**Hand-over after the customer visit: removable tray for one M.2 NVMe drive**

The customer sells a drive rack that sits in a computer's expansion slot. Users want to change the drive from the back of the machine without opening it. We are to supply the tray: 20,000 a year.

**Fixed by the rack**
- Steel, vented cage; opening 33.1 x 10.8 mm. The tray must earth to it.
- One side of the opening has a lip, flush with its edge and free behind, from 1.3 mm behind to 1.4 mm ahead of the bracket's face. The other side has a relief 0.5 mm deep and 6 mm high.
- The rear connector takes a card tongue 22.4 mm wide, 11.5 mm long and 1 mm thick, with 35 contacts a side at 0.6 mm. Its mid-plane lies 4 mm below the tray's top. Fully home, its tip is 120.5 mm behind the bracket's face.
- The connector resists with up to 40 N, either way.
- The rack's key is triangular, 3.3 mm a side, on a 5.5 mm shank.
- The rack limits the supply current.

**What the tray must do**
- Take M.2 key M drives 22 mm wide and 30, 42, 60 or 80 mm long, with parts up to 1.5 mm high on either face.
- Let the user change both tray and drive without tools.
- Need no more than 15 N from a finger, and help the tongue over at least its last 2 mm, in and out.
- Lock with the key.
- Stand no more than 8 mm ahead of the bracket once home.
- Weigh no more than 50 g empty.
- Carry four PCIe 4.0 lanes and 2.5 A at 3.3 V.
- Cool a drive that gives 4 W steadily and 8 W in bursts, in 35 °C air moving at 1 m/s. Work from 0 to 65 °C.
- Show at the front whether the drive is working, and whether someone has fitted a SATA drive, which the rack cannot read.

---

## What the rack leaves free

The opening sets the section. I take 32.8 x 10.5 mm, which leaves 0.3 mm of play each way. Three loads matter:

- 40 N along the tongue, in and out.
- 15 N from a finger on whatever moves the tray.
- The push of a soft heat pad on the lid, about 10 N.

## Stacking a drive in 10.5 mm

The tongue's mid-plane is fixed 4 mm below the top, so a 1 mm adapter board lies 6 to 7 mm above the open underside. Under a 0.5 mm roof, 3 mm remains above the board. A 3.2 mm socket does not fit there, so it hangs below. From the underside up, the stack is:

| Layer | mm |
|---|---|
| Recess and cover | 0.2 + 0.8 |
| Gap for the heat pad | 1.22 |
| Chips | 1.5 |
| Drive card | 0.8 |
| Space behind the card | 1.48 |
| Board, spacer, roof | 1 + 3 + 0.5 |

Parts behind the card may stand 1.5 mm high, 0.02 mm more than a plain board would leave them. So the board has a cut-out above them, 22.4 x 13.6 mm and open at the front. It starts 0.4 mm past the socket's feet. An arm 4.5 mm wide remains on each side, and one of them carries the LEDs.

## The main choices

| Question | Chosen | Rejected, and why |
|---|---|---|
| Body | Folded 0.5 mm stainless shell | Moulded body: 1.2 mm walls take another 1.4 mm of width, and plastic neither earths nor spreads heat |
| Driving the tongue home | Lever with a claw behind the rack's lip | Plain push: 40 N against the 15 N allowed. Thumbscrew: at 0.4 mm pitch, five turns for 2 mm |
| Lid | Hooked at the front, latched at the rear | Sliding lid: drags over the soft pad. Screwed lid: needs a tool |
| Drive's free end | One retainer, moved between four stations | Screw and post: needs a tool |

## One finger against 40 N

The lever turns on a 1.5 mm pin, 12.9 mm off centre. Its claw reaches 4.6 mm from the pin and a finger presses at about 22 mm. Open by 42°, the claw lies within 16.4 mm of the centre line and passes the opening's edge at 16.55 mm. As the lever shuts, the claw swings out behind the lip and draws the tray in by 2.6 to 3.0 mm, depending on side play. On opening, the lever's heel pushes off the lip's front and moves the tray out by about 2.9 mm.

- **Drawing in:** the lip's edge bears 3.5 to 3.8 mm from the pin on a slanting claw. The worst torque is 40 x 3.5 / cos² 40.5° = 242 N mm, or 11 N at the finger.
- **Pushing out:** at most 40 x 4.6 / 22 = 8.4 N, once the catch has let go.
- **Pivot pin:** at most 40 / cos 40.5° = 53 N. Taken as a central load between bearings, 53 x 8.25 / 4 / 0.33 mm³ = 331 MPa, which hardened stainless carries.
- **Lever at the key hole:** 15 N at the tab's end, 12.3 mm from the hole's middle, gives 185 N mm. The two strips beside the 6 mm hole, 3.5 x 1.5 mm together, would see 141 MPa, too much for glass-filled PBT. A keel 1.2 mm wide and 5.1 mm deep, cut to 0.9 mm where the hole grazes it, carries it alone at 185 x 2.72 / 11.5 mm⁴ = 44 MPa.

Drawing in presses the bezel onto the shell. Pushing out pulls it off with 40 N, so the cover's hinge pin also passes through an eye in the shell's wall and backs up the two bezel screws once the joint gives 0.1 mm.

A flexing catch in the bezel holds the lever shut, and a small spring opens it when the catch lets go. The key passes through the lever and turns a cam by 90°. The cam's bolt then lies 0.8 mm over a bar on the lever.

## Changing the drive by hand

Two lugs at the rear are pinched to free the cover, which swings about the front pin and lifts off at 55°. The drive enters its socket at 25° and is pressed level into the retainer. The retainer's peg and barbs fit at 40, 52, 70 and 90 mm from the shell's rear edge, one station for each drive length.

Two 4 mm pads back a double-sided drive. A 1.5 mm shim on each makes up the height for a single-sided one. The shims are loose pieces that a user can lose. Before release, either the supports must be changed to suit both kinds of drive, or the buyer must be asked whether spare shims will do.

## Heat, light and earth

Heat goes from the chips through a 2 mm soft pad into the aluminium cover. With nothing giving way, chips 1.5 to 1.0 mm high squeeze the pad by 39 to 14 %. With the cover and drive bending, I expect 27 to 10 %, so low chips touch lightly.

Three LEDs on the board shine into a clear rod that ends in the bezel: green for NVMe, red for SATA, yellow for activity. Three spring fingers on the roof press on the cage, and a fourth earths the cover through its bare hook.

## Pieces and processes at 20,000 a year

This volume pays for progressive dies and moulds.

| Piece (count) | Material | Process | What it asks of the shape |
|---|---|---|---|
| Shell (1) | Stainless 304, 0.5 mm | Progressive die | One thickness, notches right through the bend |
| Cover (1) | Aluminium 5052-H32, 0.8 mm | Progressive die, anodised, hook masked | Reliefs beside each tab |
| Finger comb (1) | Spring stainless 301, 0.05 mm | Progressive die | Wide bends, allowance for springback |
| Bezel (1) | PC-ABS V0 | Moulding | Draft, slides for cross holes |
| Lever, rear block (1 each) | PBT-GF30 V0 | Moulding | Rounded roots on loaded arms |
| Retainer (1) | PA6 V0 | Moulding | One section drawn along the tray |
| Light pipe (1) | Clear PC | Moulding, then heat-staking | Polished mirror and ends |
| Lock cam (1) | Zinc, nickel plated | Die casting | Draft in the key socket |
| Lever spring (1) | Spring stainless 301, 0.3 mm | Wire coiling | Index of 7 |
| Adapter board (1) | FR4, four layers | Etching, reflow | Bevelled tongue, rounded corners in the cut-out |
| Thermal pad (1) | Silicone | Die cutting | Rounded corners |
| Support pads, shims (2 each) | Filled rubber | Die cutting | Stock thickness |
| Insulating film (1) | PET, 0.1 mm | Die cutting | Plain outline |

Bought: M.2 socket, two M2 spacers and their countersunk screws, two thread-forming screws 2 x 5, two 1.5 mm knurled pins, an O-ring 2.5 x 1 and a 1.9 mm E-clip. The board's LEDs and other electronics are not drawn.

## Building from the front backwards

1. Fit the O-ring, cam and E-clip in the bezel, then the spring, the open lever and its pin.
2. Lay the comb on the bezel. Stake the light pipe in the shell, join shell and bezel, and drive the two screws.
3. Press in the cover pin and stick down the film.
4. Screw in the soldered board and snap the rear block below it.
5. Add the support pads, shims and retainer.
6. Stick the pad to the cover, hook the cover on and press it shut.

## Check against the brief

| Target | Verdict |
|---|---|
| Opening 33.1 x 10.8 mm | Met: 32.8 x 10.65 mm over the screw heads. The side ribs run in the relief and the spring fingers give way |
| Tongue and its depth | Met: 22.4 x 11.5 x 1 mm, tip 120.55 mm behind the stop. Its 35 contacts a side aren't in the model yet and must be drawn |
| Drives 30 to 80 mm long | Met: four stations |
| Parts 1.5 mm high on either face | Met: behind the card, the board's cut-out leaves 5.4 mm up to the film. Before release the board's electronics must still be shown to fit round the cut-out |
| No tools | Met for tray and drive; a locked tray needs the rack's key |
| Finger force 15 N | Out: to be tested; freeing the catch may take 7 to 15 N, then at most 8.4 N. In: 11 N at first; near the end about 7 N plus the catch's snap force. To be tested; it may come near 15 N. If either way takes more, the catch's 0.9 mm arm must be thinned. Cover latches and retainer: not shown, forces to be worked out |
| Help over 2 mm | Met: at least 2.6 mm in, about 2.9 mm out |
| Key lock | Met: quarter turn, 0.8 mm overlap |
| 8 mm ahead of the bracket | Met: 6.9 mm at the finger tab, with the lever shut |
| 50 g empty | To be weighed; I expect 45 to 50 g, as the filled pads are heavy |
| 2.5 A | Socket met: nine supply contacts x 0.5 A = 4.5 A. Board to be tested |
| PCIe 4.0 | To be tested |
| 4 W steady, 8 W bursts | To be tested; I expect about 4.5 W steady. Longer bursts make the drive throttle; the buyer has yet to tell us how long they last |
| 0 to 65 °C | To be tested; near 65 °C the drive throttles, so full speed is missed there. This stays open: the buyer must say whether a slower drive will do, or cover and shell must shed more heat |
| Earthing | Fingers pressed 0.8 to 1.1 mm; contact to be tested |
| Drive lights | To be tested; I expect only about 3 % of the red light to reach the front, so the red LED's brightness must be worked out to suit |

The tray has no fuse or precharge and relies on the rack to limit the current.

design.py (build123d, millimetres) builds the pieces and their assembly, and ends with product, the parts list, where each made piece names the folder of its shop programs. Its other words: bodies: what moves as one, the first standing still; joins: how the copies of a body hold; joints: a tree, each at 0 in the pose drawn; after: joints that move first; holds_by: the pair that keeps a setting, or hand, or load; lifted: off the floor for this move; flexible: thin and springy; stops: copies that meet at the end of a range; followers: pushed along until they touch; springs: their two ends; order: each copy with the way it comes from, and how far; show: about six seconds of the product at work; set: formed after fitting; comes_out: pulls right out; prop: only held or worked on; part_of: the larger machine; limbs: a latch, tab or flap that bends as part of its piece; yearly: how many are made in a year; spec: the ratings, loads, sizes and flows of such a product; turn: leaves its place by turning; tools: tool points with their payload. Part 1 of 2:

FILE: design.py
"""The contacts point to -y."""
from math import asin, atan, cos, degrees, hypot, radians, sin, tan

from build123d import *


# Shell: y = 0 is its rear edge, z = 0 the lower edge of its walls
W, H, T, BEND_R = 32.8, 10.5, 0.5, 0.7
WALL_L, SHELL_L = 100.8, 102.4
FLANGE_W, FLANGE_Z, WAIST_W, WAIST_Z = 28, 3.9, 26.6, 8.6  # front flange that carries the bezel; its waist clears the light pipe
DRIVE_LENGTHS, SOCKET_Y = (30, 42, 60, 80), 10
STATIONS = [SOCKET_Y + length for length in DRIVE_LENGTHS]
PEG_X, PEG_HOLE = -13.1, 2.6
WINDOW_L, WINDOW_H, WINDOW_Z = 5, 3.4, 3.8
BLOCK_WINDOW_L, BLOCK_WINDOW_H, BLOCK_WINDOW_Y, BLOCK_WINDOW_Z = 6, 3, 9.6, 2.4
STEP_Y, STEP_Z = 3, 5.5
WALL_REAR = [(0, STEP_Z, 0.3), (STEP_Y, STEP_Z, 0.3), (STEP_Y, 0, 1.5)]
NEAR_WALL = WALL_REAR + [(97.8, 0, 2), (99.6, 1.3, 1), (WALL_L - 0.3, 1.3), (WALL_L - 0.3, STEP_Z), (WALL_L, STEP_Z)]
TIE_Y, TIE_Z = 102.2, 3.7  # eye on the far wall, through which the cover pin ties the bezel against the lever's pull
FAR_WALL = WALL_REAR + [(TIE_Y, 0, 1.2), (TIE_Y, TIE_Z, 1), (WALL_L, TIE_Z, 0.3)]
NOTCH_YS, NOTCH_L, NOTCH_X, NOTCH_Z = (46.4, 81.4), 4.5, 14.8, 8
FINGER_XS, FINGER_W, SLOT_W, SLOT_Y, SLOT_Z = (-8, 0, 8), 4.5, 5.4, 98.4, 8
SCREW_AT = [(-13.2, 8.2), (13.2, 8.2)]
SCREW_D, HEAD_D, HEAD_H, HEAD_PROUD, SINK_D, SINK_HOLE, CLEAR_D = 2, 3.7, 0.5, 0.15, 3.6, 3, 2.2
FRONT_SCREW_AT = [(-8.8, 5.8), (9.2, 5.8)]  # x, z

# Finger comb: middle line of a finger as (y, z), from its root behind the bezel
COMB_T, COMB_W, COMB_TOP, COMB_R = 0.05, 26, SLOT_Z, 1
FINGER = [(0, FLANGE_Z), (0, 10.5), (-1.9, 11.9), (-3.7, 10.2)]
EARTH_W, EARTH_GAP, EARTH_Z = 3, 4, 6.7  # finger that earths the cover, and its gap in strip and flange
EARTH = [(0, EARTH_Z), (0, 6.2), (-2, 2.5), (-4, 3.5)]

# Bezel: y = 0 is its rear face, z = 0 its middle
DRAFT, WALL, PLAY = 0.5, 1.2, 0.1
BEZEL_Y, BEZEL_L, BULB_L, EDGE_R = SHELL_L + COMB_T, 7.8, 8.6, 0.5
CHEEK_X, CHEEK_Y = FLANGE_W / 2 + PLAY, WALL_L + PLAY - BEZEL_Y
BEZEL_PLAN = [(-W / 2, CHEEK_Y), (-CHEEK_X, CHEEK_Y), (-CHEEK_X, 0), (CHEEK_X, 0), (CHEEK_X, CHEEK_Y), (W / 2, CHEEK_Y),
              (W / 2, BULB_L, 1.5), (14, BULB_L, 1.3), (12, 5.3, 2), (7.7, BEZEL_L, 2), (-W / 2, BEZEL_L, 4)]
RIB_PITCH, RIB_W, RIB_H, RIB_Y, STOP_H, STOP_Y = 4.4, 1.2, 0.5, 1.5, 1.3, 6.6
PIN_D, PIN_FIT, PIVOT_X, PIVOT_Y = 1.5, 0.015, -12.9, 5.3
POCKET_H, POCKET_X, HUB_H, HUB_X = H - 2 * WALL, 7.2, 6.5, PIVOT_X + 2.5  # pocket behind the lever, lower between the pin's bearings
DECK_Y, DECK_XS = 3.9, (-11.1, 4)  # raised floor that carries the lock
ARM_X, ARM_Y, ARM_T, ARM_H, BARB, HOLD_ANGLE, WINDOW_XS = 5, 1.1, 0.9, 5.2, 0.6, 63, (3.5, 5.15)  # flexing catch
BOSS_D, PILOT_D, BACK_Y = 4.2, 1.7, 4.8  # screw bosses and coring
REST_Y, REST_T = 95, 1.8  # rests for the cover's sides

# Lever: about its pivot, shut
LEVER_OPEN, LEVER_H, LEVER_IN, LEVER_OUT = 42, 9.5, 2.8, 4.3
LEVER_PLAN = [(-3.7, LEVER_IN, 0.3), (18.8, LEVER_IN, 1), (24.3, 7.1, 0.6), (23.4, 8.2, 0.6), (18.8, LEVER_OUT, 2), (-1.4, LEVER_OUT, 4), (-3.7, 3.5, 0.3)]
KNUCKLE_R, KNUCKLE_H, COIL_ROOM, CLAW_L, CLAW_T = 2, HUB_H - 3 * PLAY, 1.9, 4.6, 0.9
CLAW_R, ROOM_R = 1.3, 1.4  # radii at the claw's root and round the spring's coil
KEY_U, KEY_V, KEY_HOLE = 11.7, LEVER_IN - 0.5, 6
SPINE_U, SPINE_V = 8, 1.4  # spine from the knuckle
KEEL_US, KEEL_V, KEEL_ZS = (3.5, 5.2, 11, 17), -0.8, (-3.9, -2.7)  # deep rib that carries the lever's bending past the key hole
CATCH_U, CATCH_V, CATCH_W, CATCH_H, STEM_T, NOSE_V, SHOULDER_V, BEAD_W, BEAD_V = 16.2, 1.6, 3.2, 6, 1, -0.9, 0.3, 1.2, 2.4
CLAW_BACK = [(-CLAW_L, -CLAW_T), (-KNUCKLE_R, -KNUCKLE_R)]
CLAW_TIP, CLAW_ROOT = (Vector(PIVOT_X, PIVOT_Y) + Vector(corner).rotate(Axis.Z, LEVER_OPEN) for corner in CLAW_BACK)  # in the bezel, open
FLOOR_Y, HOLD_RISE = CLAW_TIP.Y - PLAY, BARB / tan(radians(HOLD_ANGLE))
CREST_Y = PIVOT_Y + CATCH_V + HOLD_RISE
WIRE, COIL_R, COIL_PITCH, COILS, LEG, PRELOAD = 0.3, 1.05, 0.33, 4, 5.5, 12  # lever spring

# Lock
LOCK_X, LOCK_D, STEM_D, BOLT_R, BOLT_W, BOLT_T = PIVOT_X + KEY_U, 5, 2.5, 3.7, 2, 1.1
BOLT_Y = PIVOT_Y + SHOULDER_V + 2 * PLAY
RING_CORD, RING_GAP, GROOVE_D, GROOVE_W, E_CLIP_T, STUB = 1, 0.8, 1.9, 0.55, 0.5, 0.8
KEY_R, KEY_DEPTH = 2.1, 2.2

BOARD_T, SPACER_H, BOARD_W, TONGUE_W, TONGUE_L, NECK_R = 1, 3, 31.4, 22.4, 11.5, 3.3
BEVEL_L, BEVEL_ANGLE = 0.4, 30
BOARD_Z = H - T - SPACER_H - BOARD_T
BOARD_L, SPACER_D, SPACER_HOLE = 28.5, 3.6, 2.7

# M.2 key M, PCI Express M.2 specification, with a socket 3.2 high
CARD_W, CARD_T, CARD_TONGUE, CARD_NOTCH, CHIP_H, CARD_KEY_X = 22, 0.8, 19.85, 3.5, 1.5, 6.125
SOCKET_W, SOCKET_SLOT, SOCKET_H, CARD_LIFT, CARD_TILT, JAW_L = 21.9, 20.15, 3.2, 1.48, 25, 1.7
CARD_Y, CARD_Z = SOCKET_Y - PLAY, BOARD_Z - CARD_LIFT - CARD_T
SOCKET_PEG_Y, SOCKET_PEGS = CARD_Y + 1.75, [(-10, 1.1), (10, 1.6)]  # x, hole
CUT_W, CUT_Y, CUT_R = CARD_W + 4 * PLAY, CARD_Y + 5, 0.5  # the board's cut-out, which clears the parts behind the card

# Light pipe
PIPE_D, PIPE_X, PIPE_Z, NOSE_Z, JOG_YS = 1.4, 14.6, 9.25, 7.4, (93.5, 100)
LED_H, LED_YS, FOOT_LAND, MIRROR_Y, FOOT_YS = 0.4, (20.2, 21.2, 22.2), 0.2, 20, (23.2, 28)
FOOT_Z = BOARD_Z + BOARD_T + LED_H + 3 * PLAY
NECK_ZS = (8.7, 9.8)  # a lug's neck is as thin as will fill, so that little light leaks into it
STAKE = [(15.5, NECK_ZS[0]), (15.5, NOTCH_Z), (16.3, NOTCH_Z), (16.3, 8.8), (15.5, 10.35), (NOTCH_X, 10.35), (NOTCH_X, 10), (15, 10), (15.2, NECK_ZS[1])]  # x, z of its head

# Cover
COVER_T, COVER_R, COVER_Z, COVER_W, COVER_Y, LIFT_W, LIFT_L = 0.8, 0.8, 0.2, 31.4, 2, 17, 1.2
SIDE_YS, SIDE_Z, RELIEF = (19, 96.5), 3.5, 1
EAR_X, EAR_YS, EAR_Z, EYE_L, EYE_ZS = 14.65, (3, 7.6), 5.4, 2.4, (2.8, 4.2)
HOOK_WIDTH, HOOK_ANGLE, HOOK_DROP, HOOK_L, OVERTRAVEL = 26, 70, 25, 0.9, 0.3
HINGE_Y, HINGE_Z = 100, 1.85  # the cover pin
RISER = (HINGE_Z + COVER_R - COVER_Z - (2 * COVER_R + COVER_T) * (1 - cos(radians(HOOK_ANGLE)))) / sin(radians(HOOK_ANGLE))
RISER_Y = HINGE_Y - (2 * COVER_R + COVER_T) * sin(radians(HOOK_ANGLE)) - RISER * cos(radians(HOOK_ANGLE))
PAD_W, PAD_T, PAD_R, PAD_YS = 22, 2, 1, (17, 85)  # once cover and drive give, chips 1 to 1.5 high squeeze it 10 to 27 %
PAD_SLOT, PAD_SLOT_YS = (16, 4), [y + 0.8 - sum(PAD_YS) / 2 for y in STATIONS[:-1]]  # room for the retainer at its shorter stations
SUPPORT_W, SUPPORT_L, SUPPORT_T, SUPPORT_YS = 20, 8, 4, (33.2, 62)  # they back a double-sided drive's chips, and lead heat to the shell
SHIM_T = 1.5  # clings to each support for a single-sided drive, and lifts off
FILM_W, FILM_T, FILM_YS = 22, 0.1, (12, 96)

# Rear block
LUG_X, LUG_W, LUG_YS, LUG_ZS = 13.95, 2.8, (-2.5, 2.5), (1.4, 4.2)
LATCH_X, LATCH_T, LATCH_BARB, LATCH_W, ROOT_YS, ROOT_R = 12.7, 1, 0.65, 1.6, (16.5, 18.5), 0.5
BLOCK_X, BLOCK_T, BLOCK_BARB, BARB_YS = 15.8, 1, 0.55, (8.1, 9.5)
RAIL_X, RAIL_ZS, BAR_Y, BAR_W, BAR_Z, PINCH_GAP, BUMPER_W = 11.25, (4.5, 5.8), 2.6, 2.8, 2.6, 1.4, 2
LEG_AT, LEG_D, LEG_HOLE, LEG_GAP = [(13, sum(ROOT_YS) / 2), (11.6, BAR_Y + WALL / 2)], 1.6, 2, 0.2  # the gap lets the barbs snap in

# Retainer
RETAINER_L, HOOK_W, HOOK_T, HOOK_Z, LIP, LIP_Z, LEDGE_L, SHELF_X, SHELF_Z = 4.6, 5.5, 0.7, 2.4, 0.7, CARD_Z - 0.15, 1.3, 12.5, 8.4
PADDLE_W, PADDLE_L, PADDLE_ZS, PADDLE_GAP, GRIP_XS, GRIP_Z = 10, 5.5, (3.1, 4.1), 0.5, (3.8, 6, 7.2), 1.5
SNAP_X, SNAP_Z, SNAP_T, SNAP_BARB, SNAP_RAMP = W / 2 - T - PLAY, WINDOW_Z + PLAY / 2, 0.8, 0.5, 0.4


def outline(corners):
    """A face from its corners: (x, y), or (x, y, radius) where rounded."""
    with BuildSketch() as face:
        with BuildLine():
            Polyline(*[c[:2] for c in corners], close=True)
        make_face()
        for x, y, radius in (c for c in corners if len(c) == 3):
            fillet(face.vertices().sort_by_distance((x, y, 0))[0], radius)
    return face.sketch


def span(x0, x1, y0, y1):
    return outline([(x0, y0), (x1, y0), (x1, y1), (x0, y1)])


def both_sides(corners):
    return corners + [(-x, *rest) for x, *rest in reversed(corners)]


def across(y):
    """The x-z plane at y. It faces the rear."""
    return Plane.XZ.offset(-y)


def channel(half, base, lip, t, r):
    """Section of a folded channel, from the outer face of its base to the edge of its lips."""
    inner = base + (t if lip > base else -t)
    return outline([(-half, lip), (-half, base, r + t), (half, base, r + t), (half, lip),
                    (half - t, lip), (half - t, inner, r), (t - half, inner, r), (t - half, lip)])


def make_shell():
    with BuildPart() as shell:
        with BuildSketch(across(0)):
            add(channel(W / 2, H, 0, T, BEND_R))
        extrude(amount=-SHELL_L)
        for side, edge in ((1, NEAR_WALL), (-1, FAR_WALL)):
            with BuildSketch(Plane.YZ):
                add(outline(edge + [(WALL_L, H + 1), (SHELL_L + 1, H + 1), (SHELL_L + 1, -1), (-1, -1), (-1, edge[0][1])]))
            extrude(amount=side * W, mode=Mode.SUBTRACT)
        with BuildSketch(Plane.YZ):  # front flange
            add(outline([(WALL_L, H), (SHELL_L, H, BEND_R + T), (SHELL_L, FLANGE_Z), (SHELL_L - T, FLANGE_Z), (SHELL_L - T, H - T, BEND_R), (WALL_L, H - T)]))
        extrude(amount=FLANGE_W / 2, both=True)
        with BuildSketch(across(SHELL_L)):
            for side in (-1, 1):
                add(span(side * WAIST_W / 2, side * FLANGE_W / 2, FLANGE_Z, WAIST_Z))
            add(span(-EARTH_GAP / 2, EARTH_GAP / 2, FLANGE_Z, EARTH_Z))
            with Locations(*FRONT_SCREW_AT):
                Circle(CLEAR_D / 2)
        extrude(amount=T, mode=Mode.SUBTRACT)
        with BuildSketch(Plane.YZ):  # windows
            with Locations(*[(y, WINDOW_Z + WINDOW_H / 2) for y in STATIONS]):
                RectangleRounded(WINDOW_L, WINDOW_H, T / 2)
            with Locations((BLOCK_WINDOW_Y, BLOCK_WINDOW_Z + BLOCK_WINDOW_H / 2)):
                RectangleRounded(BLOCK_WINDOW_L, BLOCK_WINDOW_H, T / 2)
        extrude(amount=W, both=True, mode=Mode.SUBTRACT)
        with BuildSketch(Plane.XY.offset(SLOT_Z)):  # slots into which the fingers sink
            with Locations(*[(x, SLOT_Y) for x in FINGER_XS]):
                RectangleRounded(SLOT_W, H, T, align=(Align.CENTER, Align.MIN))
        extrude(amount=H, mode=Mode.SUBTRACT)
        with Locations(*[(NOTCH_X, y, NOTCH_Z) for y in NOTCH_YS]):  # notches for the light pipe's lugs
            Box(H, NOTCH_L, H, align=(Align.MIN, Align.CENTER, Align.MIN), mode=Mode.SUBTRACT)
        with Locations(*[(PEG_X, y, H) for y in STATIONS]):
            Hole(PEG_HOLE / 2, T)
        with Locations(*[(x, y, H) for x, y in SCREW_AT]):
            CounterSinkHole(SINK_HOLE / 2, SINK_D / 2, T, 90)
        with BuildSketch(Plane.YZ):
            with Locations((HINGE_Y, HINGE_Z)):
                Circle(PIN_D / 2 + PLAY)
        extrude(amount=-W, mode=Mode.SUBTRACT)
    return shell.part


def spring_finger(line, width):
    with BuildPart() as finger:
        with BuildSketch(Plane.YZ):
            with BuildLine():
                FilletPolyline(*line, radius=COMB_R)
            trace(line_width=COMB_T)
        extrude(amount=width / 2, both=True)
    return finger.part


def make_comb():
    """Drawn free. The rack's cage presses three fingers down by about 0.9; a fourth earths the cover and keeps its hook on the pin."""
    with BuildPart() as comb:
        with Locations(*[(x, 0) for x in FINGER_XS]):
            add(spring_finger(FINGER, FINGER_W))
        with BuildSketch(across(0)):  # strip, clamped behind the bezel
            add(span(-COMB_W / 2, COMB_W / 2, FLANGE_Z, COMB_TOP))
        extrude(amount=COMB_T / 2, both=True)
        with BuildSketch(across(0)):
            add(span(-EARTH_GAP / 2, EARTH_GAP / 2, FLANGE_Z, EARTH_Z))
            with Locations(*FRONT_SCREW_AT):
                Circle(CLEAR_D / 2)
        extrude(amount=COMB_T, both=True, mode=Mode.SUBTRACT)
        add(spring_finger(EARTH, EARTH_W))
    return comb.part


def catch_window():
    """Room behind the catch's barb. Three sides shut off at 3 degrees; the fourth is the arm's face."""
    lean = CREST_Y * tan(radians(3))
    half = ARM_H / 2 + PLAY + lean
    with BuildPart() as window:
        with BuildSketch(across(0)):
            add(span(*WINDOW_XS, -half, half))
        with BuildSketch(across(CREST_Y)):
            add(span(WINDOW_XS[0] + lean, ARM_X, lean - half, half - lean))
        loft()
    return window.part

def make_bezel():
    hinge, rest = (HINGE_Y - BEZEL_Y, HINGE_Z - H / 2), SIDE_Z + OVERTRAVEL - PLAY
    screws, sunk = [(x, z - H / 2) for x, z in FRONT_SCREW_AT], (POCKET_H + WALL) / 2
    with BuildPart() as bezel:
        with BuildSketch(across(0)) as section:
            RectangleRounded(W, H, EDGE_R)
        extrude(amount=-BULB_L - 1, taper=DRAFT)
        extrude(section.sketch, amount=-CHEEK_Y)
        with BuildSketch():
            add(outline(BEZEL_PLAN))
        extrude(amount=H, both=True, mode=Mode.INTERSECT)
        # Two guide ribs, and the stop that meets the rack's bracket
        side = W / 2 - EDGE_R
        with BuildSketch(*[Plane.XY.offset(z) for z in (-RIB_PITCH / 2, RIB_PITCH / 2)]):
            add(outline([(side, RIB_Y - 0.6), (W / 2 + RIB_H, RIB_Y + 0.6), (W / 2 + RIB_H, STOP_Y), (side, STOP_Y)]))
        extrude(amount=RIB_W / 2, both=True)
        with BuildSketch(across(STOP_Y)):
            with Locations((W / 2, 0)):
                RectangleRounded(2 * STOP_H, RIB_PITCH + RIB_W, EDGE_R)
        extrude(amount=STOP_Y - BEZEL_L)
        # Lugs of the cover pin, rests for the cover's sides and room for the shell's eye
        with BuildSketch(*[Plane.YZ.offset(x) for x in (-COVER_W / 2, HOOK_WIDTH / 2 + 2 * PLAY)]):
            with Locations(hinge):
                Circle(HINGE_Z)
                Rectangle(-hinge[0], 2 * HINGE_Z, align=(Align.MIN, Align.CENTER))
                Circle((PIN_D - PIN_FIT) / 2, mode=Mode.SUBTRACT)
        extrude(amount=(COVER_W - HOOK_WIDTH) / 2 - 2 * PLAY)
        for low, reach in ((rest, BEZEL_Y - REST_Y), (HINGE_Z + PIN_D / 2 + PLAY, PIN_D - hinge[0])):
            with BuildSketch(across(0)):
                for side in (-1, 1):
                    add(span(side * CHEEK_X, side * COVER_W / 2, low - H / 2, rest + REST_T - H / 2))
            extrude(amount=reach, taper=2 * DRAFT)
        with BuildSketch(across(0)):
            add(span(-W, -COVER_W / 2, -H, TIE_Z + 3 * PLAY - H / 2))
        extrude(amount=-CHEEK_Y, mode=Mode.SUBTRACT)
        # Front pocket with the ramp that stops the claw, the lock's deck, its quarter-turn stops and the lever's seat
        with BuildSketch(across(BEZEL_L)):
            add(span(-W, HUB_X, -HUB_H / 2, HUB_H / 2))
            add(span(HUB_X, POCKET_X, -POCKET_H / 2, POCKET_H / 2))
        extrude(amount=BEZEL_L - FLOOR_Y, taper=DRAFT, mode=Mode.SUBTRACT)
        foot, head = (CLAW_TIP + (CLAW_ROOT - CLAW_TIP) * share for share in (-0.2, 0.4))
        with BuildSketch():
            add(outline([(foot.X, foot.Y), (head.X, head.Y), (head.X + WALL, foot.Y)]))
        extrude(amount=sunk, both=True)
        with BuildSketch(across(FLOOR_Y)):
            add(span(*DECK_XS, -sunk, sunk))
        extrude(amount=FLOOR_Y - DECK_Y, taper=DRAFT)
        with BuildSketch(across(DECK_Y)):
            add(span(LOCK_X - LOCK_D, LOCK_X - BOLT_W, KEEL_ZS[1] + 2 * PLAY, -BOLT_W / 2))
            add(span(LOCK_X + BOLT_W / 2, LOCK_X + LOCK_D / 2 + PLAY, BOLT_W, sunk))
            with Locations((LOCK_X, 0)):
                Circle(LOCK_D / 2 + 2 * PLAY, mode=Mode.SUBTRACT)
        extrude(amount=DECK_Y - BOLT_Y + 3 * PLAY, taper=DRAFT)
        with BuildSketch(across(DECK_Y)):
            add(span(LOCK_X + BOLT_R, DECK_XS[1] - PLAY, -BOLT_W, BOLT_W))
        extrude(amount=DECK_Y - PIVOT_Y - NOSE_V)
        with BuildSketch(across(DECK_Y)):
            with Locations(screws[0]):
                Circle(BOSS_D / 2 - 2 * PLAY)
        extrude(amount=DECK_Y - BACK_Y, taper=DRAFT)
        # The catch, the well that lengthens it and the window behind its barb
        with BuildSketch(across(FLOOR_Y)):
            add(span(DECK_XS[1], POCKET_X - PLAY, PLAY - POCKET_H / 2, POCKET_H / 2 - PLAY))
        extrude(amount=FLOOR_Y - ARM_Y, mode=Mode.SUBTRACT)
        with BuildSketch(across(ARM_Y)):
            add(span(ARM_X - BARB, ARM_X + ARM_T + 3 * PLAY, -ARM_H / 2 - 3 * PLAY, ARM_H / 2 + 3 * PLAY))
        extrude(amount=ARM_Y - CREST_Y, taper=2.5)
        fillet(bezel.edges().sort_by_distance((ARM_X + ARM_T + 3 * PLAY, ARM_Y, 0))[0], 0.4)
        add(catch_window(), mode=Mode.SUBTRACT)
        with BuildSketch():
            add(outline([(ARM_X + PLAY, CREST_Y - HOLD_RISE), (ARM_X + ARM_T, CREST_Y - HOLD_RISE), (ARM_X + ARM_T, BEZEL_L), (ARM_X, BEZEL_L),
                         (ARM_X - BARB, CREST_Y + PLAY), (ARM_X - BARB, CREST_Y), (ARM_X, CREST_Y - HOLD_RISE)]))
        extrude(amount=ARM_H / 2, both=True)
        # Coring from the rear, round the screw bosses
        with BuildSketch(across(0)):
            add(span(DECK_XS[0] + WALL, WINDOW_XS[0] - 1, -POCKET_H / 2, POCKET_H / 2))
            with Locations(screws[0]):
                Circle(BOSS_D / 2, mode=Mode.SUBTRACT)
        extrude(amount=WALL - DECK_Y, taper=DRAFT, mode=Mode.SUBTRACT)
        with BuildSketch(across(CHEEK_Y)):
            add(span(POCKET_X + WALL, W / 2 - WALL, -POCKET_H / 2, POCKET_H / 2))
            add(span(HOOK_WIDTH / 2, W, -H, hinge[1] + HINGE_Z + PLAY), mode=Mode.SUBTRACT)
            add(span(CHEEK_X - PLAY, W, -H, rest + REST_T + PLAY - H / 2), mode=Mode.SUBTRACT)
            with Locations(screws[1]):
                Circle(BOSS_D / 2, mode=Mode.SUBTRACT)
        extrude(amount=CHEEK_Y - BACK_Y, taper=DRAFT, mode=Mode.SUBTRACT)
        with Locations(across(0)):
            with Locations(*screws):
                Hole(PILOT_D / 2, BACK_Y + 2 * PLAY)
            with Locations((LOCK_X, 0)):
                Hole((STEM_D + 2 * PLAY) / 2, DECK_Y)
        with Locations(across(CHEEK_Y)):
            with Locations((PIPE_X, NOSE_Z - H / 2)):
                Hole(PIPE_D / 2 + PLAY)
        with Locations((PIVOT_X, PIVOT_Y, H / 2)):
            CounterSinkHole((PIN_D - PIN_FIT) / 2, PIN_D / 2 + 2 * PLAY, H, 90)
    return bezel.part


def make_lever():
    """Its claw reaches behind the lip of the rack's cage and draws the tray home; its heel pushes off that lip."""
    neck, ramp = CATCH_W / 2 - BARB - PLAY, CATCH_V + HOLD_RISE * (BARB + PLAY) / BARB
    with BuildPart() as lever:
        with BuildSketch():
            add(outline(LEVER_PLAN))
        extrude(amount=LEVER_H / 2, taper=DRAFT)
        with BuildSketch():  # claw, knuckle and spine
            add(outline([(-KNUCKLE_R, LEVER_IN + 0.5), (-KNUCKLE_R, 0, CLAW_R), (-CLAW_L, 0), *CLAW_BACK, (KNUCKLE_R, -KNUCKLE_R, KNUCKLE_R),
                         (KNUCKLE_R, SPINE_V, 1.2), (SPINE_U - 1, SPINE_V, 1), (SPINE_U, LEVER_IN + 0.1), (SPINE_U, LEVER_IN + 0.5)]))
        extrude(amount=KNUCKLE_H / 2, taper=DRAFT)
        mirror(about=Plane.XY)
        with BuildSketch(Plane.XY.offset(-LEVER_H / 2)):  # room for the spring, behind a wall that ties the claw to the lever
            add(outline([(-ROOM_R, -LEVER_IN), (KEEL_US[0], -LEVER_IN), (KEEL_US[0], SPINE_V), (-ROOM_R, SPINE_V, ROOM_R)]))
        extrude(amount=(LEVER_H - KNUCKLE_H) / 2 + COIL_ROOM, mode=Mode.SUBTRACT)
        with BuildSketch(Plane.XY.offset(KEEL_ZS[0])):
            start, rise, full, end = KEEL_US
            add(outline([(start, LEVER_IN + 0.5), (start, SPINE_V), (rise, SPINE_V, 8), (full, KEEL_V, 4), (CATCH_U, KEEL_V, 0.5), (end, BEAD_V), (end, LEVER_IN + 0.5)]))
        extrude(amount=KEEL_ZS[1] - KEEL_ZS[0])
        with BuildSketch():  # bead beside the catch
            with Locations((CATCH_U, BEAD_V)):
                RectangleRounded(BEAD_W, 1, 0.3, align=Align.MIN)
        extrude(amount=-KEEL_ZS[0], both=True)
        with BuildSketch():  # one barb for the catch, one for the lock's bolt
            with Locations((CATCH_U, 0)):
                add(outline([(neck, LEVER_IN + 0.5), (neck, ramp), (CATCH_W / 2, CATCH_V),
                             (CATCH_W / 2, CATCH_V - 0.4), (STEM_T / 2, NOSE_V), (-STEM_T / 2, NOSE_V), (-CATCH_W / 2, NOSE_V + 0.3),
                             (-CATCH_W / 2, SHOULDER_V), (-STEM_T / 2, SHOULDER_V), (-STEM_T / 2, LEVER_IN + 0.5)]))
        extrude(amount=CATCH_H / 2, both=True)
        Hole((PIN_D + 2 * PLAY) / 2)
        with BuildSketch(across(KEY_V)):
            with Locations((KEY_U, 0)):
                Circle(KEY_HOLE / 2)
        extrude(amount=-LEVER_OUT, mode=Mode.SUBTRACT)
    return lever.part


def leg_tilt(reach):
    """How far a leg of the spring leans, for its tip to touch a face this far from the pivot."""
    return degrees(asin((reach - WIRE / 2) / hypot(LEG, COIL_R)) - atan(COIL_R / LEG))


def spring_path():
    """Fixed leg, left-hand coil, moving leg; and the angle through which the coil turns."""
    start = -90 - leg_tilt(PIVOT_Y - DECK_Y)
    turn = 360 * (COILS + 1) + start - 90 - LEVER_OPEN - leg_tilt(SPINE_V)
    coil = Helix(COIL_PITCH, COIL_PITCH * turn / 360, COIL_R, lefthand=True).rotate(Axis.Z, start)
    first, last = (LEG * Vector((coil % end).X, (coil % end).Y).normalized() for end in (0, 1))
    return [Line(coil @ 0 - first, coil @ 0), coil.edge(), Line(coil @ 1, coil @ 1 + last)], turn


def make_spring():
    edges, _ = spring_path()
    with BuildPart() as spring:
        for edge in edges:
            with BuildSketch(Plane(edge @ 0, z_dir=edge % 0)):
                Circle(WIRE / 2)
            sweep(path=edge, is_frenet=True)
    return spring.part


def make_lock_cam():
    """About its axis, y = 0 at the bezel's deck. A triangular key turns it; the O-ring under its shoulder keeps it where it is set."""
    length, bolt, groove = BEZEL_L - DECK_Y, BOLT_Y - DECK_Y, GROOVE_W - E_CLIP_T - WALL
    end, lead = groove - GROOVE_W - STUB, 0.25
    with BuildPart() as cam:
        with BuildSketch():
            add(outline([(0, end), (STEM_D / 2 - lead, end), (STEM_D / 2, end + lead), (STEM_D / 2, groove - GROOVE_W), (GROOVE_D / 2, groove - GROOVE_W),
                         (GROOVE_D / 2, groove), (STEM_D / 2, groove), (STEM_D / 2, RING_GAP), (LOCK_D / 2, RING_GAP), (LOCK_D / 2, length - lead), (LOCK_D / 2 - lead, length), (0, length)]))
        revolve(axis=Axis.Y)
        for start, stop, angle in ((bolt, bolt + BOLT_T, 0), (RING_GAP, bolt, 90)):  # the bolt, and the lug that meets the stops
            with BuildSketch(across(start)):
                Circle(BOLT_R)
                add(span(0, LOCK_D, -BOLT_W / 2, BOLT_W / 2), rotation=angle, mode=Mode.INTERSECT)
            extrude(amount=start - stop)
        with BuildSketch(across(length)) as socket:
            RegularPolygon(KEY_R, 3)
            fillet(socket.vertices(), 0.4)
        extrude(amount=KEY_DEPTH, taper=4 * DRAFT, mode=Mode.SUBTRACT)
    return cam.part


BOARD_PLAN = both_sides([(TONGUE_W / 2, -TONGUE_L), (TONGUE_W / 2, 0, NECK_R), (BOARD_W / 2, 0, 0.5), (BOARD_W / 2, BOARD_L, 1),
                         (CUT_W / 2, BOARD_L, CUT_R), (CUT_W / 2, CUT_Y, CUT_R)])


def make_board():
    with BuildPart() as board:
        with BuildSketch():
            add(outline(BOARD_PLAN))
            with Locations(*SCREW_AT):
                Circle(SPACER_HOLE / 2, mode=Mode.SUBTRACT)
            with Locations(*both_sides(LEG_AT)):
                Circle(LEG_HOLE / 2, mode=Mode.SUBTRACT)
            for x, d in SOCKET_PEGS:
                with Locations((x, SOCKET_PEG_Y)):
                    Circle(d / 2, mode=Mode.SUBTRACT)
        extrude(amount=BOARD_T)
        tip = board.faces().sort_by(Axis.Y)[0]
        chamfer(tip.edges().filter_by(Axis.X), BEVEL_L / 3 ** 0.5, BEVEL_L, reference=tip)
    return board.part


def make_pipe(head=STAKE):
    """About its middle plane. A 45 degree mirror turns the light of three LEDs into the rod; two lugs are heat-staked in the shell's notches."""
    top, land = PIPE_Z + PIPE_D / 2, FOOT_Z + FOOT_LAND
    with BuildPart() as pipe:
        with BuildLine(Plane.YZ):
            FilletPolyline((FOOT_YS[1], PIPE_Z), (JOG_YS[0], PIPE_Z), (JOG_YS[1], NOSE_Z), (BEZEL_Y + BULB_L - PLAY, NOSE_Z), radius=10)
        with BuildSketch(across(FOOT_YS[1])):
            with Locations((0, PIPE_Z)):
                Circle(PIPE_D / 2)
        sweep()
        with BuildSketch(Plane.YZ):
            add(outline([(MIRROR_Y, land), (MIRROR_Y, FOOT_Z), (FOOT_YS[0], FOOT_Z), (FOOT_YS[1], top - PIPE_D), (FOOT_YS[1], top), (MIRROR_Y + top - land, top)]))
        extrude(amount=PIPE_D / 2, both=True)
        with BuildSketch(*[across(y) for y in NOTCH_YS]):
            add(outline([(0, NECK_ZS[0]), *[(x - PIPE_X, z) for x, z in head], (0, NECK_ZS[1])]))
        extrude(amount=NOTCH_L / 2 - PLAY, both=True)
    return pipe.part


def make_block():
    """Hangs in the rear windows. Its legs pass freely through the board and land on the shell when it is pressed. Pinching its two lugs lets the cover go."""
    inside, lug, (low, high), (rail, top) = LATCH_X, LUG_X - LUG_W / 2, LUG_ZS, RAIL_ZS
    latch, tip, web, stop = inside + LATCH_T, BLOCK_X + BLOCK_BARB, inside - PINCH_GAP, COVER_Z + COVER_T + OVERTRAVEL
    with BuildPart() as block:
        with BuildSketch(Plane.XY.offset(rail)):  # rail and cross bar
            add(outline([(0, BAR_Y), (inside, BAR_Y, 1), (inside, ROOT_YS[0]), (RAIL_X, ROOT_YS[0]), (RAIL_X, BAR_Y + BAR_W, 0.5), (0, BAR_Y + BAR_W)]))
            add(span(RAIL_X, BLOCK_X, *ROOT_YS))
        extrude(amount=top - rail)
        with BuildSketch(Plane.XY.offset(BAR_Z)):  # the bar's web stops the pinched latches before they are overstrained
            add(span(0, web, BAR_Y, BAR_Y + WALL))
        extrude(amount=rail - BAR_Z)
        with BuildSketch(Plane.XY.offset(BAR_Z)):  # bumper, which stops the cover just past its latching
            add(span(web - BUMPER_W, web, BAR_Y, BAR_Y + WALL))
        extrude(amount=stop - BAR_Z)
        with BuildSketch(Plane.XY.offset(rail)):  # post
            add(span(RAIL_X, BLOCK_X, *ROOT_YS))
        extrude(amount=low - rail, taper=DRAFT)
        with Locations(*[(x, y, rail) for x, y in LEG_AT]):
            Cone(LEG_D / 2, LEG_D / 2 - PLAY, H - T - LEG_GAP - rail, align=(Align.CENTER, Align.CENTER, Align.MIN))
        with BuildSketch(Plane.XY.offset(low)) as arm:  # latch arm with a rounded root, lug and barb
            root, flare = ROOT_YS[0], ROOT_R + 0.02
            add(outline([(inside - flare, root + PLAY), (inside - flare, root), (inside, root, ROOT_R), (inside, LUG_YS[1]), (lug, LUG_YS[1] - 2), (lug, LUG_YS[0], 1.3),
                         (lug + LUG_W, LUG_YS[0], 1.3), (lug + LUG_W, LUG_YS[1] - 2, 1), (latch, LUG_YS[1], 1), (latch, root, ROOT_R), (latch + flare, root), (latch + flare, root + PLAY)]))
        extrude(amount=high - low)
        with BuildSketch(Plane.XY.offset(high)):
            add(arm.sketch_local & span(0, W, root - ROOT_R, ROOT_YS[1]))
        extrude(amount=top - high)
        with BuildSketch(across(LUG_YS[1])):  # clears the bend of the cover's ear
            add(outline([(latch - 0.4, low), (latch + 0.6, low), (latch + 0.6, low + 1)]))
        extrude(amount=LUG_YS[1] - EAR_YS[1] - RELIEF, mode=Mode.SUBTRACT)
        with BuildSketch(across(sum(EAR_YS) / 2)):
            add(outline([(latch, high), (latch + LATCH_BARB, high), (latch + LATCH_BARB, high - PLAY), (latch, EYE_ZS[0] - PLAY)]))
        extrude(amount=LATCH_W / 2, both=True)
        with BuildSketch(Plane.XY.offset(BLOCK_WINDOW_Z)):  # snap arm and barb
            add(span(BLOCK_X - BLOCK_T, BLOCK_X - PLAY / 2, BARB_YS[0], ROOT_YS[0] + PLAY))
        extrude(amount=top - BLOCK_WINDOW_Z)
        with BuildSketch(across(BARB_YS[0])):
            add(outline([(BLOCK_X - PLAY, BLOCK_WINDOW_Z), (tip, BLOCK_WINDOW_Z), (tip, rail), (BLOCK_X - PLAY, BLOCK_WINDOW_Z + BLOCK_WINDOW_H)]))
        extrude(amount=BARB_YS[0] - BARB_YS[1])
        mirror(about=Plane.YZ)
    return block.part


def make_retainer():
    """y = 0 at its peg. Pressing the paddle draws the hook off the drive; pinched and pulled by its two grips, it leaves the windows."""
    top, inner, back, shoulder = H - T - FILM_T, SNAP_X - SNAP_T, CARD_Z + CARD_T, PADDLE_ZS[1] + PADDLE_GAP
    with BuildPart() as retainer:
        with BuildSketch(across(0)):
            add(outline([(-SNAP_X, SNAP_Z), (-SNAP_X, top, 1), (SHELF_X, top, 0.5), (SHELF_X, SHELF_Z, 0.3), (SNAP_X, SHELF_Z, 1), (SNAP_X, SNAP_Z),
                         (inner, SNAP_Z), (inner, SHELF_Z - SNAP_T, 0.3), (SHELF_X - WALL, SHELF_Z - SNAP_T, 0.5), (SHELF_X - WALL, top - WALL, 0.3),
                         (-inner, top - WALL, 0.3), (-inner, SNAP_Z)]))
            barb = [(SNAP_X, SNAP_Z), (SNAP_X + SNAP_BARB, SNAP_Z + SNAP_RAMP), (SNAP_X + SNAP_BARB, SNAP_Z + 2 * SNAP_RAMP), (SNAP_X, WINDOW_Z + WINDOW_H)]
            for side in (-1, 1):
                add(outline([(side * x, z) for x, z in barb]))
        extrude(amount=RETAINER_L / 2, both=True)
        with BuildSketch(across(0)):  # grips, whose shoulders stop the paddle
            near, neck, far = GRIP_XS
            grip = [(far, top), (far, GRIP_Z, 0.3), (neck, GRIP_Z, 0.3), (neck, shoulder), (near, shoulder), (near, shoulder + 1), (neck, shoulder + 2), (neck, top)]
            for side in (-1, 1):
                add(outline([(side * x, *rest) for x, *rest in grip]))
        extrude(amount=-RETAINER_L / 2)
        with BuildSketch(Plane.YZ):
            add(outline([(-0.3, top), (-0.3, top - WALL), (0, top - WALL, 0.25), (0, back + 1), (-LEDGE_L, back + 0.6), (-LEDGE_L, back), (0, back), (0, LIP_Z), (-LIP, LIP_Z),
                         (-LIP, LIP_Z - 0.2), (0, HOOK_Z), (HOOK_T, HOOK_Z), (HOOK_T, top - WALL, 0.25), (HOOK_T + 0.3, top - WALL), (HOOK_T + 0.3, top)]))
        extrude(amount=HOOK_W / 2, both=True)
        with BuildSketch(across(0)):  # paddle
            add(span(-PADDLE_W / 2, PADDLE_W / 2, *PADDLE_ZS))
        extrude(amount=-PADDLE_L, taper=DRAFT)
        with BuildSketch(Plane.XY.offset(LIP_Z)):  # stands in the drive's notch
            Circle(CARD_NOTCH / 2 - 2 * PLAY)
            split(bisect_by=Plane.XZ)
        extrude(amount=back - LIP_Z)
        with Locations((PEG_X, 0, top)):
            Cylinder(PEG_HOLE / 2 - PLAY, T + FILM_T, align=(Align.CENTER, Align.CENTER, Align.MIN))
    return retainer.part

def cover_plan(ear, side):
    """Half of the cover from its lift tab to the foot of its hook, with ear and side reaching out so far."""
    edge, root = COVER_W / 2 - 0.4, EAR_X - COVER_R - 2 * COVER_T
    (e0, e1), (s0, s1) = EAR_YS, SIDE_YS
    return [(LIFT_W / 2 - 1, COVER_Y - LIFT_L, 2), (LIFT_W / 2 + 1, COVER_Y, 2), (root, COVER_Y, 0.4), (root, e0, 0.4), (ear, e0), (ear, e1),
            (root, e1, 0.4), (root, e1 + RELIEF, 0.4), (edge, e1 + RELIEF, 0.4), (edge, s0 - RELIEF, 0.4), (root, s0 - RELIEF, 0.4), (root, s0, 0.4),
            (side, s0), (side, s1), (HOOK_WIDTH / 2, s1, 0.4), (HOOK_WIDTH / 2, RISER_Y)]


def make_cover():
    """Heat spreader and lid. Its hook, left bare for the earth finger, reaches round the cover pin; swung wide it lifts away, so no stop can be forced."""
    edge, tangent, radius = COVER_W / 2, COVER_R + COVER_T, COVER_R + COVER_T / 2
    with BuildPart() as cover:
        with BuildSketch(Plane.XY.offset(COVER_Z)):
            add(outline(both_sides(cover_plan(EAR_X - tangent, edge - tangent))))
        extrude(amount=COVER_T)
        for half, (y0, y1), z in ((edge, SIDE_YS, SIDE_Z), (EAR_X, EAR_YS, EAR_Z)):  # stiffening sides, latch ears
            with BuildSketch(across(y0)):
                add(channel(half, COVER_Z, z, COVER_T, COVER_R))
            extrude(amount=y0 - y1)
        with BuildSketch(Plane.YZ):
            with Locations((sum(EAR_YS) / 2, sum(EYE_ZS) / 2)):
                Rectangle(EYE_L, EYE_ZS[1] - EYE_ZS[0])
        extrude(amount=edge, both=True, mode=Mode.SUBTRACT)
        with BuildSketch(Plane.YZ):  # hook
            with BuildLine():
                foot = JernArc((RISER_Y, COVER_Z + COVER_T / 2), (1, 0), radius, HOOK_ANGLE)
                riser = PolarLine(foot @ 1, RISER, HOOK_ANGLE)
                crown = JernArc(riser @ 1, riser % 1, radius, -HOOK_ANGLE - HOOK_DROP)
                PolarLine(crown @ 1, HOOK_L, -HOOK_DROP)
            trace(line_width=COVER_T)
        extrude(amount=HOOK_WIDTH / 2, both=True)
    return cover.part


def die_cut_sheet(width, length, t, slots=()):
    with BuildPart() as sheet:
        with BuildSketch():
            RectangleRounded(width, length, PAD_R)
            for y in slots:
                with Locations((0, y)):
                    RectangleRounded(*PAD_SLOT, PAD_R, mode=Mode.SUBTRACT)
        extrude(amount=t)
    return sheet.part


def make_pad():
    return die_cut_sheet(PAD_W, PAD_YS[1] - PAD_YS[0], PAD_T, PAD_SLOT_YS)


def make_support():
    return die_cut_sheet(SUPPORT_W, SUPPORT_L, SUPPORT_T)


def make_shim():
    return die_cut_sheet(SUPPORT_W, SUPPORT_L, SHIM_T)


def make_film():
    return die_cut_sheet(FILM_W, FILM_YS[1] - FILM_YS[0], FILM_T)


# Bought parts
def make_socket():
    """M.2 socket, key M, hanging under z = 0; y = 0 where the card's edge seats."""
    back, face = -CARD_LIFT, -CARD_LIFT - CARD_T
    with BuildPart() as socket:
        with BuildSketch(Plane.YZ):
            add(outline([(-3.9, 0), (-3.9, -0.2), (-2.8, -0.2), (-2.8, -SOCKET_H), (JAW_L, -SOCKET_H), (3.6, face), (3.6, -0.2), (4.6, -0.2), (4.6, 0)]))
        extrude(amount=SOCKET_W / 2, both=True)
        with BuildSketch(Plane.YZ):  # slot, open enough for the card to enter tilted
            add(outline([(0, face), (JAW_L, face), (JAW_L + 0.5, -SOCKET_H), (4, -SOCKET_H), (4, back), (2, back), (0, back + 1)]))
        extrude(amount=SOCKET_SLOT / 2, both=True, mode=Mode.SUBTRACT)
        with Locations((CARD_KEY_X, 1.5, face + 1)):
            Box(1.1, 3, 2)
        for x, d in SOCKET_PEGS:
            with Locations((x, SOCKET_PEG_Y - CARD_Y, 0.4)):
                Cylinder(d / 2 - 0.05, 0.8)
    return socket.part


def make_drive():
    """M.2 2280 drive, chips down; y = 0 at its contact edge."""
    length = DRIVE_LENGTHS[-1]
    with BuildPart() as drive:
        with BuildSketch():
            add(outline(both_sides([(CARD_TONGUE / 2, 0), (CARD_TONGUE / 2, 4, 0.5), (CARD_W / 2, 4), (CARD_W / 2, length)])))
            with Locations((CARD_KEY_X, 0)):
                SlotOverall(7, 1.2, rotation=90, mode=Mode.SUBTRACT)
            with Locations((0, length)):
                Circle(CARD_NOTCH / 2, mode=Mode.SUBTRACT)
        extrude(amount=CARD_T)
        with BuildSketch():
            with Locations((0, length / 2 + 1)):
                with GridLocations(0, 22, 1, 3):
                    Rectangle(15, 18)
        extrude(amount=-CHIP_H)
    return drive.part


def make_spacer():
    with BuildPart() as spacer:
        with BuildSketch(Plane.XZ):
            add(outline([(SCREW_D / 2, -0.8), (SPACER_HOLE / 2 - 0.05, -0.8), (SPACER_HOLE / 2 - 0.05, 0), (SPACER_D / 2, 0), (SPACER_D / 2, SPACER_H), (SCREW_D / 2, SPACER_H)]))
        revolve(axis=Axis.Z)
    return spacer.part


def make_screw(head, length):
    """An M2 screw with a cross recess; head is the half section of its head."""
    top = head[-1][1]
    with BuildPart() as screw:
        with BuildSketch(Plane.XZ):
            add(outline([(0, top), (0, -length), (SCREW_D / 2 - 0.2, -length), (SCREW_D / 2, 0.2 - length)] + head))
        revolve(axis=Axis.Z)
        for plane in (Plane.XZ, Plane.YZ):
            with BuildSketch(plane):
                add(outline(both_sides([(1.05, top), (0.3, top - 1)])))
            extrude(amount=0.25, both=True, mode=Mode.SUBTRACT)
    return screw.part


def make_pin(length):
    # One end has a straight knurl 1.6 across, which bites the bezel; drawn plain
    with BuildPart() as pin:
        Cylinder(PIN_D / 2, length, align=(Align.CENTER, Align.CENTER, Align.MIN))
        chamfer(pin.edges().filter_by(GeomType.CIRCLE), 0.15)
    return pin.part


def make_o_ring():
    # Squeezed 20 % between the lock's shoulder and its deck; drawn round
    with BuildPart() as ring:
        Torus((STEM_D + RING_CORD) / 2, RING_CORD / 2)
    return ring.part


def make_e_clip():
    with BuildPart() as clip:
        with BuildSketch():
            Circle(2.25)
            Circle(GROOVE_D / 2, mode=Mode.SUBTRACT)
            add(span(0, 3, -0.78, 0.78), mode=Mode.SUBTRACT)
        extrude(amount=E_CLIP_T)
    return clip.part


PIVOT = (PIVOT_X, BEZEL_Y + PIVOT_Y, H / 2)
LOCK = (LOCK_X, BEZEL_Y + DECK_Y, H / 2)
HINGE = (0, HINGE_Y, HINGE_Z)
SPRING_AT = Vector(PIVOT) - (0, 0, HUB_H / 2 - WIRE / 2 - 0.05)
SUPPORT_Z = H - T - FILM_T - SUPPORT_T

if __name__ == "__main__":
    land = HEAD_PROUD - HEAD_H
    flat_screw = make_screw([(SCREW_D / 2, land), (SINK_D / 2 + land, land), (HEAD_D / 2, (HEAD_D - SINK_D) / 2), (HEAD_D / 2, HEAD_PROUD)], 4 - HEAD_PROUD)
    pan_screw = make_screw([(SCREW_D / 2, 0), (1.75, 0), (1.75, 1.3, 0.6), (1.05, 1.3)], 5)
    spacer, support, shim = make_spacer(), make_support(), make_shim()
    assembly = Compound(children=[
        Location((0, 0, 0)) * make_shell(),  # Shell-1
        Location((0, BEZEL_Y, H / 2)) * make_bezel(),  # Bezel-1
        Location((0, SHELL_L + COMB_T / 2, 0)) * make_comb(),  # Finger comb-1
        *[Location((x, SHELL_L - T, z), (90, 0, 0)) * pan_screw for x, z in FRONT_SCREW_AT],  # Bezel screw
        Location(PIVOT, (0, 0, LEVER_OPEN)) * make_lever(),  # Lever-1
        Location((*PIVOT[:2], (H - 10) / 2)) * make_pin(10),  # Pivot pin-1
        Location(SPRING_AT) * make_spring(),  # Lever spring-1
        Location(LOCK, (0, -90, 0)) * make_lock_cam(),  # Lock cam-1
        Location(Vector(LOCK) + (0, RING_GAP / 2, 0), (90, 0, 0)) * make_o_ring(),  # Friction ring-1
        Location(Vector(LOCK) - (0, WALL, 0), (90, 0, 0)) * make_e_clip(),  # E-clip-1
        Location((PIPE_X, 0, 0)) * make_pipe(),  # Light pipe-1
        Location((0, sum(FILM_YS) / 2, H - T - FILM_T)) * make_film(),  # Insulating film-1
        *[Location((0, y, SUPPORT_Z)) * support for y in SUPPORT_YS],  # Support pad
        *[Location((0, y, SUPPORT_Z - SHIM_T)) * shim for y in SUPPORT_YS],  # Support shim
        Location((0, 0, BOARD_Z)) * make_board(),  # Adapter board-1
        Location((0, CARD_Y, BOARD_Z)) * make_socket(),  # Drive socket-1
        *[Location((x, y, BOARD_Z + BOARD_T)) * spacer for x, y in SCREW_AT],  # Board spacer
        *[Location((x, y, H), (0, 0, 30)) * flat_screw for x, y in SCREW_AT],  # Board screw
        Location((0, 0, 0)) * make_block(),  # Rear block-1
        Location((0, STATIONS[-1], 0)) * make_retainer(),  # Retainer-1
        Location((0, CARD_Y, CARD_Z)) * make_drive(),  # Drive-1
        Location((0, 0, 0)) * make_cover(),  # Cover-1
        Location((0, sum(PAD_YS) / 2, COVER_Z + COVER_T)) * make_pad(),  # Thermal pad-1
        Location((-W / 2, HINGE_Y, HINGE_Z), (0, 90, 0)) * make_pin(32),  # Cover pin-1
    ])

BLACK = "#303136 plastic"
LEVER_ANGLES = [-LEVER_OPEN, 0]
COVER_OPEN, PINCH = 55, round(degrees(atan(PINCH_GAP / (ROOT_YS[0] - BAR_Y))) - 0.05, 1)
COVER_OFF = [0, -cos(radians(COVER_OPEN - HOOK_DROP)), -sin(radians(COVER_OPEN - HOOK_DROP))]
LEGS, _ = spring_path()
BOARD_PARTS = ["Drive socket-1", "Board spacer-1", "Board spacer-2"]

product = {
    "name": "Removable M.2 NVMe drive tray",
    "yearly": 20000,
    "part_of": "M.2 drive rack in a computer's expansion slot",
    "pieces": {
        "Shell": {"folder": "shell", "material": "stainless steel 304", "finish": "stainless steel"},
        "Bezel": {"folder": "bezel", "material": "PC-ABS V0", "finish": BLACK},
        "Finger comb": {"folder": "finger_comb", "material": "stainless spring steel 301", "finish": "stainless steel", "flexible": True},
        "Lever": {"folder": "lever", "material": "PBT-GF30 V0", "finish": BLACK},
        "Lever spring": {"folder": "lever_spring", "material": "stainless spring steel 301", "finish": "stainless steel", "flexible": True},
        "Lock cam": {"folder": "lock_cam", "material": "zinc", "finish": "nickel"},
        "Light pipe": {"folder": "light_pipe", "material": "PC", "finish": "clear", "set": True},
        "Insulating film": {"folder": "film", "material": "PET", "finish": "black plastic"},
        "Adapter board": {"folder": "board", "material": "FR4", "finish": "black plastic"},
        "Rear block": {"folder": "rear_block", "material": "PBT-GF30 V0", "finish": BLACK},
        "Retainer": {"folder": "retainer", "material": "PA6 V0", "finish": BLACK},
        "Cover": {"folder": "cover", "material": "aluminium 5052-H32", "finish": "aluminium"},
        "Thermal pad": {"folder": "thermal_pad", "material": "silicone", "finish": "grey rubber"},
        "Support pad": {"folder": "support_pad", "material": "rubber", "finish": "black rubber"},
        "Support shim": {"folder": "support_shim", "material": "rubber", "finish": "black rubber"},
        "Drive socket": {"bought": "M.2 socket, key M, 3.2 high, 67 contacts of 0.5 A, PCIe 4.0", "material": "LCP", "finish": "black plastic", "grams": 0.6},
        "Board spacer": {"bought": "surface-mount threaded spacer M2 x 3, tinned", "material": "steel", "finish": "tin", "grams": 0.2,
                         "threads": [{"male": False, "d": SCREW_D, "pitch": 0.4, "from": [0, 0, SPACER_H], "to": [0, 0, -0.8]}]},
        "Board screw": {"bought": "countersunk thin-head screw M2 x 4, head 3.7 x 0.5, cross recess, thread lock patch", "material": "steel", "finish": "nickel", "grams": 0.1,
                        "threads": [{"male": True, "d": SCREW_D, "pitch": 0.4, "from": [0, 0, HEAD_PROUD - HEAD_H], "to": [0, 0, HEAD_PROUD - 4]}]},
        "Bezel screw": {"bought": "thread-forming pan-head screw for plastics 2 x 5, cross recess", "material": "steel", "finish": "nickel", "grams": 0.2,
                        "threads": [{"male": True, "d": SCREW_D, "pitch": -0.8, "from": [0, 0, 0], "to": [0, 0, -5]}]},
        "Pivot pin": {"bought": "knurled pin 1.5 x 10, hardened", "material": "stainless steel 420", "finish": "stainless steel", "grams": 0.14},
        "Cover pin": {"bought": "knurled pin 1.5 x 32, hardened", "material": "stainless steel 420", "finish": "stainless steel", "grams": 0.44},
        "Friction ring": {"bought": "ORING 2.5x1"},
        "E-clip": {"bought": "DIN6799 1.9", "flexible": True},
        "Drive": {"bought": "M.2 2280 NVMe drive 3.3 V 8 W", "material": "FR4", "finish": "black plastic", "grams": 8, "prop": True},
    },
    "bodies": {"tray": ["Shell-1"], "lever": ["Lever-1"], "lock": ["Lock cam-1", "E-clip-1"], "cover": ["Cover-1", "Thermal pad-1"]},
    "joins": [
        ["Pivot pin-1", "Bezel-1", "press"], ["Cover pin-1", "Bezel-1", "press"],  # held by their knurls more than by the fit
        ["Light pipe-1", "Shell-1", "stake"],
        ["Insulating film-1", "Shell-1", "glue"], ["Thermal pad-1", "Cover-1", "glue"],  # self-adhesive
        *[[f"Support pad-{n}", "Insulating film-1", "glue"] for n in (1, 2)],
        *[[f"Support shim-{n}", f"Support pad-{n}", "glue"] for n in (1, 2)],  # by the filler's own tack, so they can be put back
        ["Rear block-1", "Shell-1", "snap"],
        ["Retainer-1", "Shell-1", "snap"], ["Drive-1", "Retainer-1", "snap"],  # both undo by hand, and the retainer goes in at any of four stations
        *[[part, "Adapter board-1", "solder"] for part in BOARD_PARTS],
    ],
    "joints": [
        {"name": "lever", "type": "hinge", "on": "tray", "moves": "lever", "at": PIVOT, "axis": [0, 0, 1], "range": LEVER_ANGLES, "holds_by": ["Bezel-1", "Lever-1"]},
        # The key turns the lock with the lever open too, but it locks only the shut lever
        {"name": "lock", "type": "hinge", "on": "tray", "moves": "lock", "at": LOCK, "axis": [0, 1, 0], "range": [0, 90],
         "after": {"lever": -LEVER_OPEN}, "holds_by": ["Friction ring-1", "Lock cam-1"]},
        # No stop ends the cover's swing and nothing guides its slide: once tilted, it lifts off its pin by hand
        {"name": "cover", "type": "turn-slide", "on": "tray", "moves": "cover", "at": HINGE, "axis": COVER_OFF, "about": [1, 0, 0],
         "range": {"turn": [0, COVER_OPEN], "slide": [0, 20]}, "after": {"near latch": PINCH, "far latch": PINCH, "cover.turn": COVER_OPEN},
         "holds_by": ["Rear block-1", "Cover-1"], "lifted": True, "comes_out": True},
    ],
    "limbs": [  # each bends along its length rather than turning at its root
        {"name": "catch", "of": "Bezel-1", "box": [[ARM_X - BARB - PLAY, ARM_Y + PLAY, -ARM_H / 2 - 4 * PLAY], [POCKET_X - 5 * PLAY, BEZEL_L + PLAY, ARM_H / 2 + 4 * PLAY]],
         "at": [WINDOW_XS[1] + 0.5, BEZEL_Y + ARM_Y, H / 2], "axis": [0, 0, -1], "range": [0, 5.2]},
        *[{"name": name, "of": "Rear block-1", "box": [[s * LUG_X - LUG_W / 2 - 0.02, -3, 1], [s * LUG_X + LUG_W / 2 + 0.02, ROOT_YS[0] - ROOT_R - PLAY, LUG_ZS[1] + PLAY]],
           "at": [s * (LATCH_X + LATCH_T / 2), ROOT_YS[0], sum(LUG_ZS) / 2], "axis": [0, 0, -s], "range": [0, PINCH]}
          for name, s in (("near latch", 1), ("far latch", -1))],
    ],
    "followers": [{"joint": "catch", "between": ["Bezel-1", "Lever-1"], "toward": -1}],
    "stops": [*[{"joint": "lever", "at": a, "between": ["Lever-1", "Bezel-1"]} for a in LEVER_ANGLES],
              *[{"joint": "lock", "at": a, "between": ["Lock cam-1", "Bezel-1"]} for a in (0, 90)],
              {"joint": "cover.turn", "at": 0, "between": ["Cover-1", "Rear block-1"]}],  # it hangs on the barbs; the bumpers stop it 0.3 further in
    "springs": [{"copy": "Lever spring-1", "from": ["tray", SPRING_AT + LEGS[0] @ 0], "to": ["lever", SPRING_AT + LEGS[2] @ 1]}],
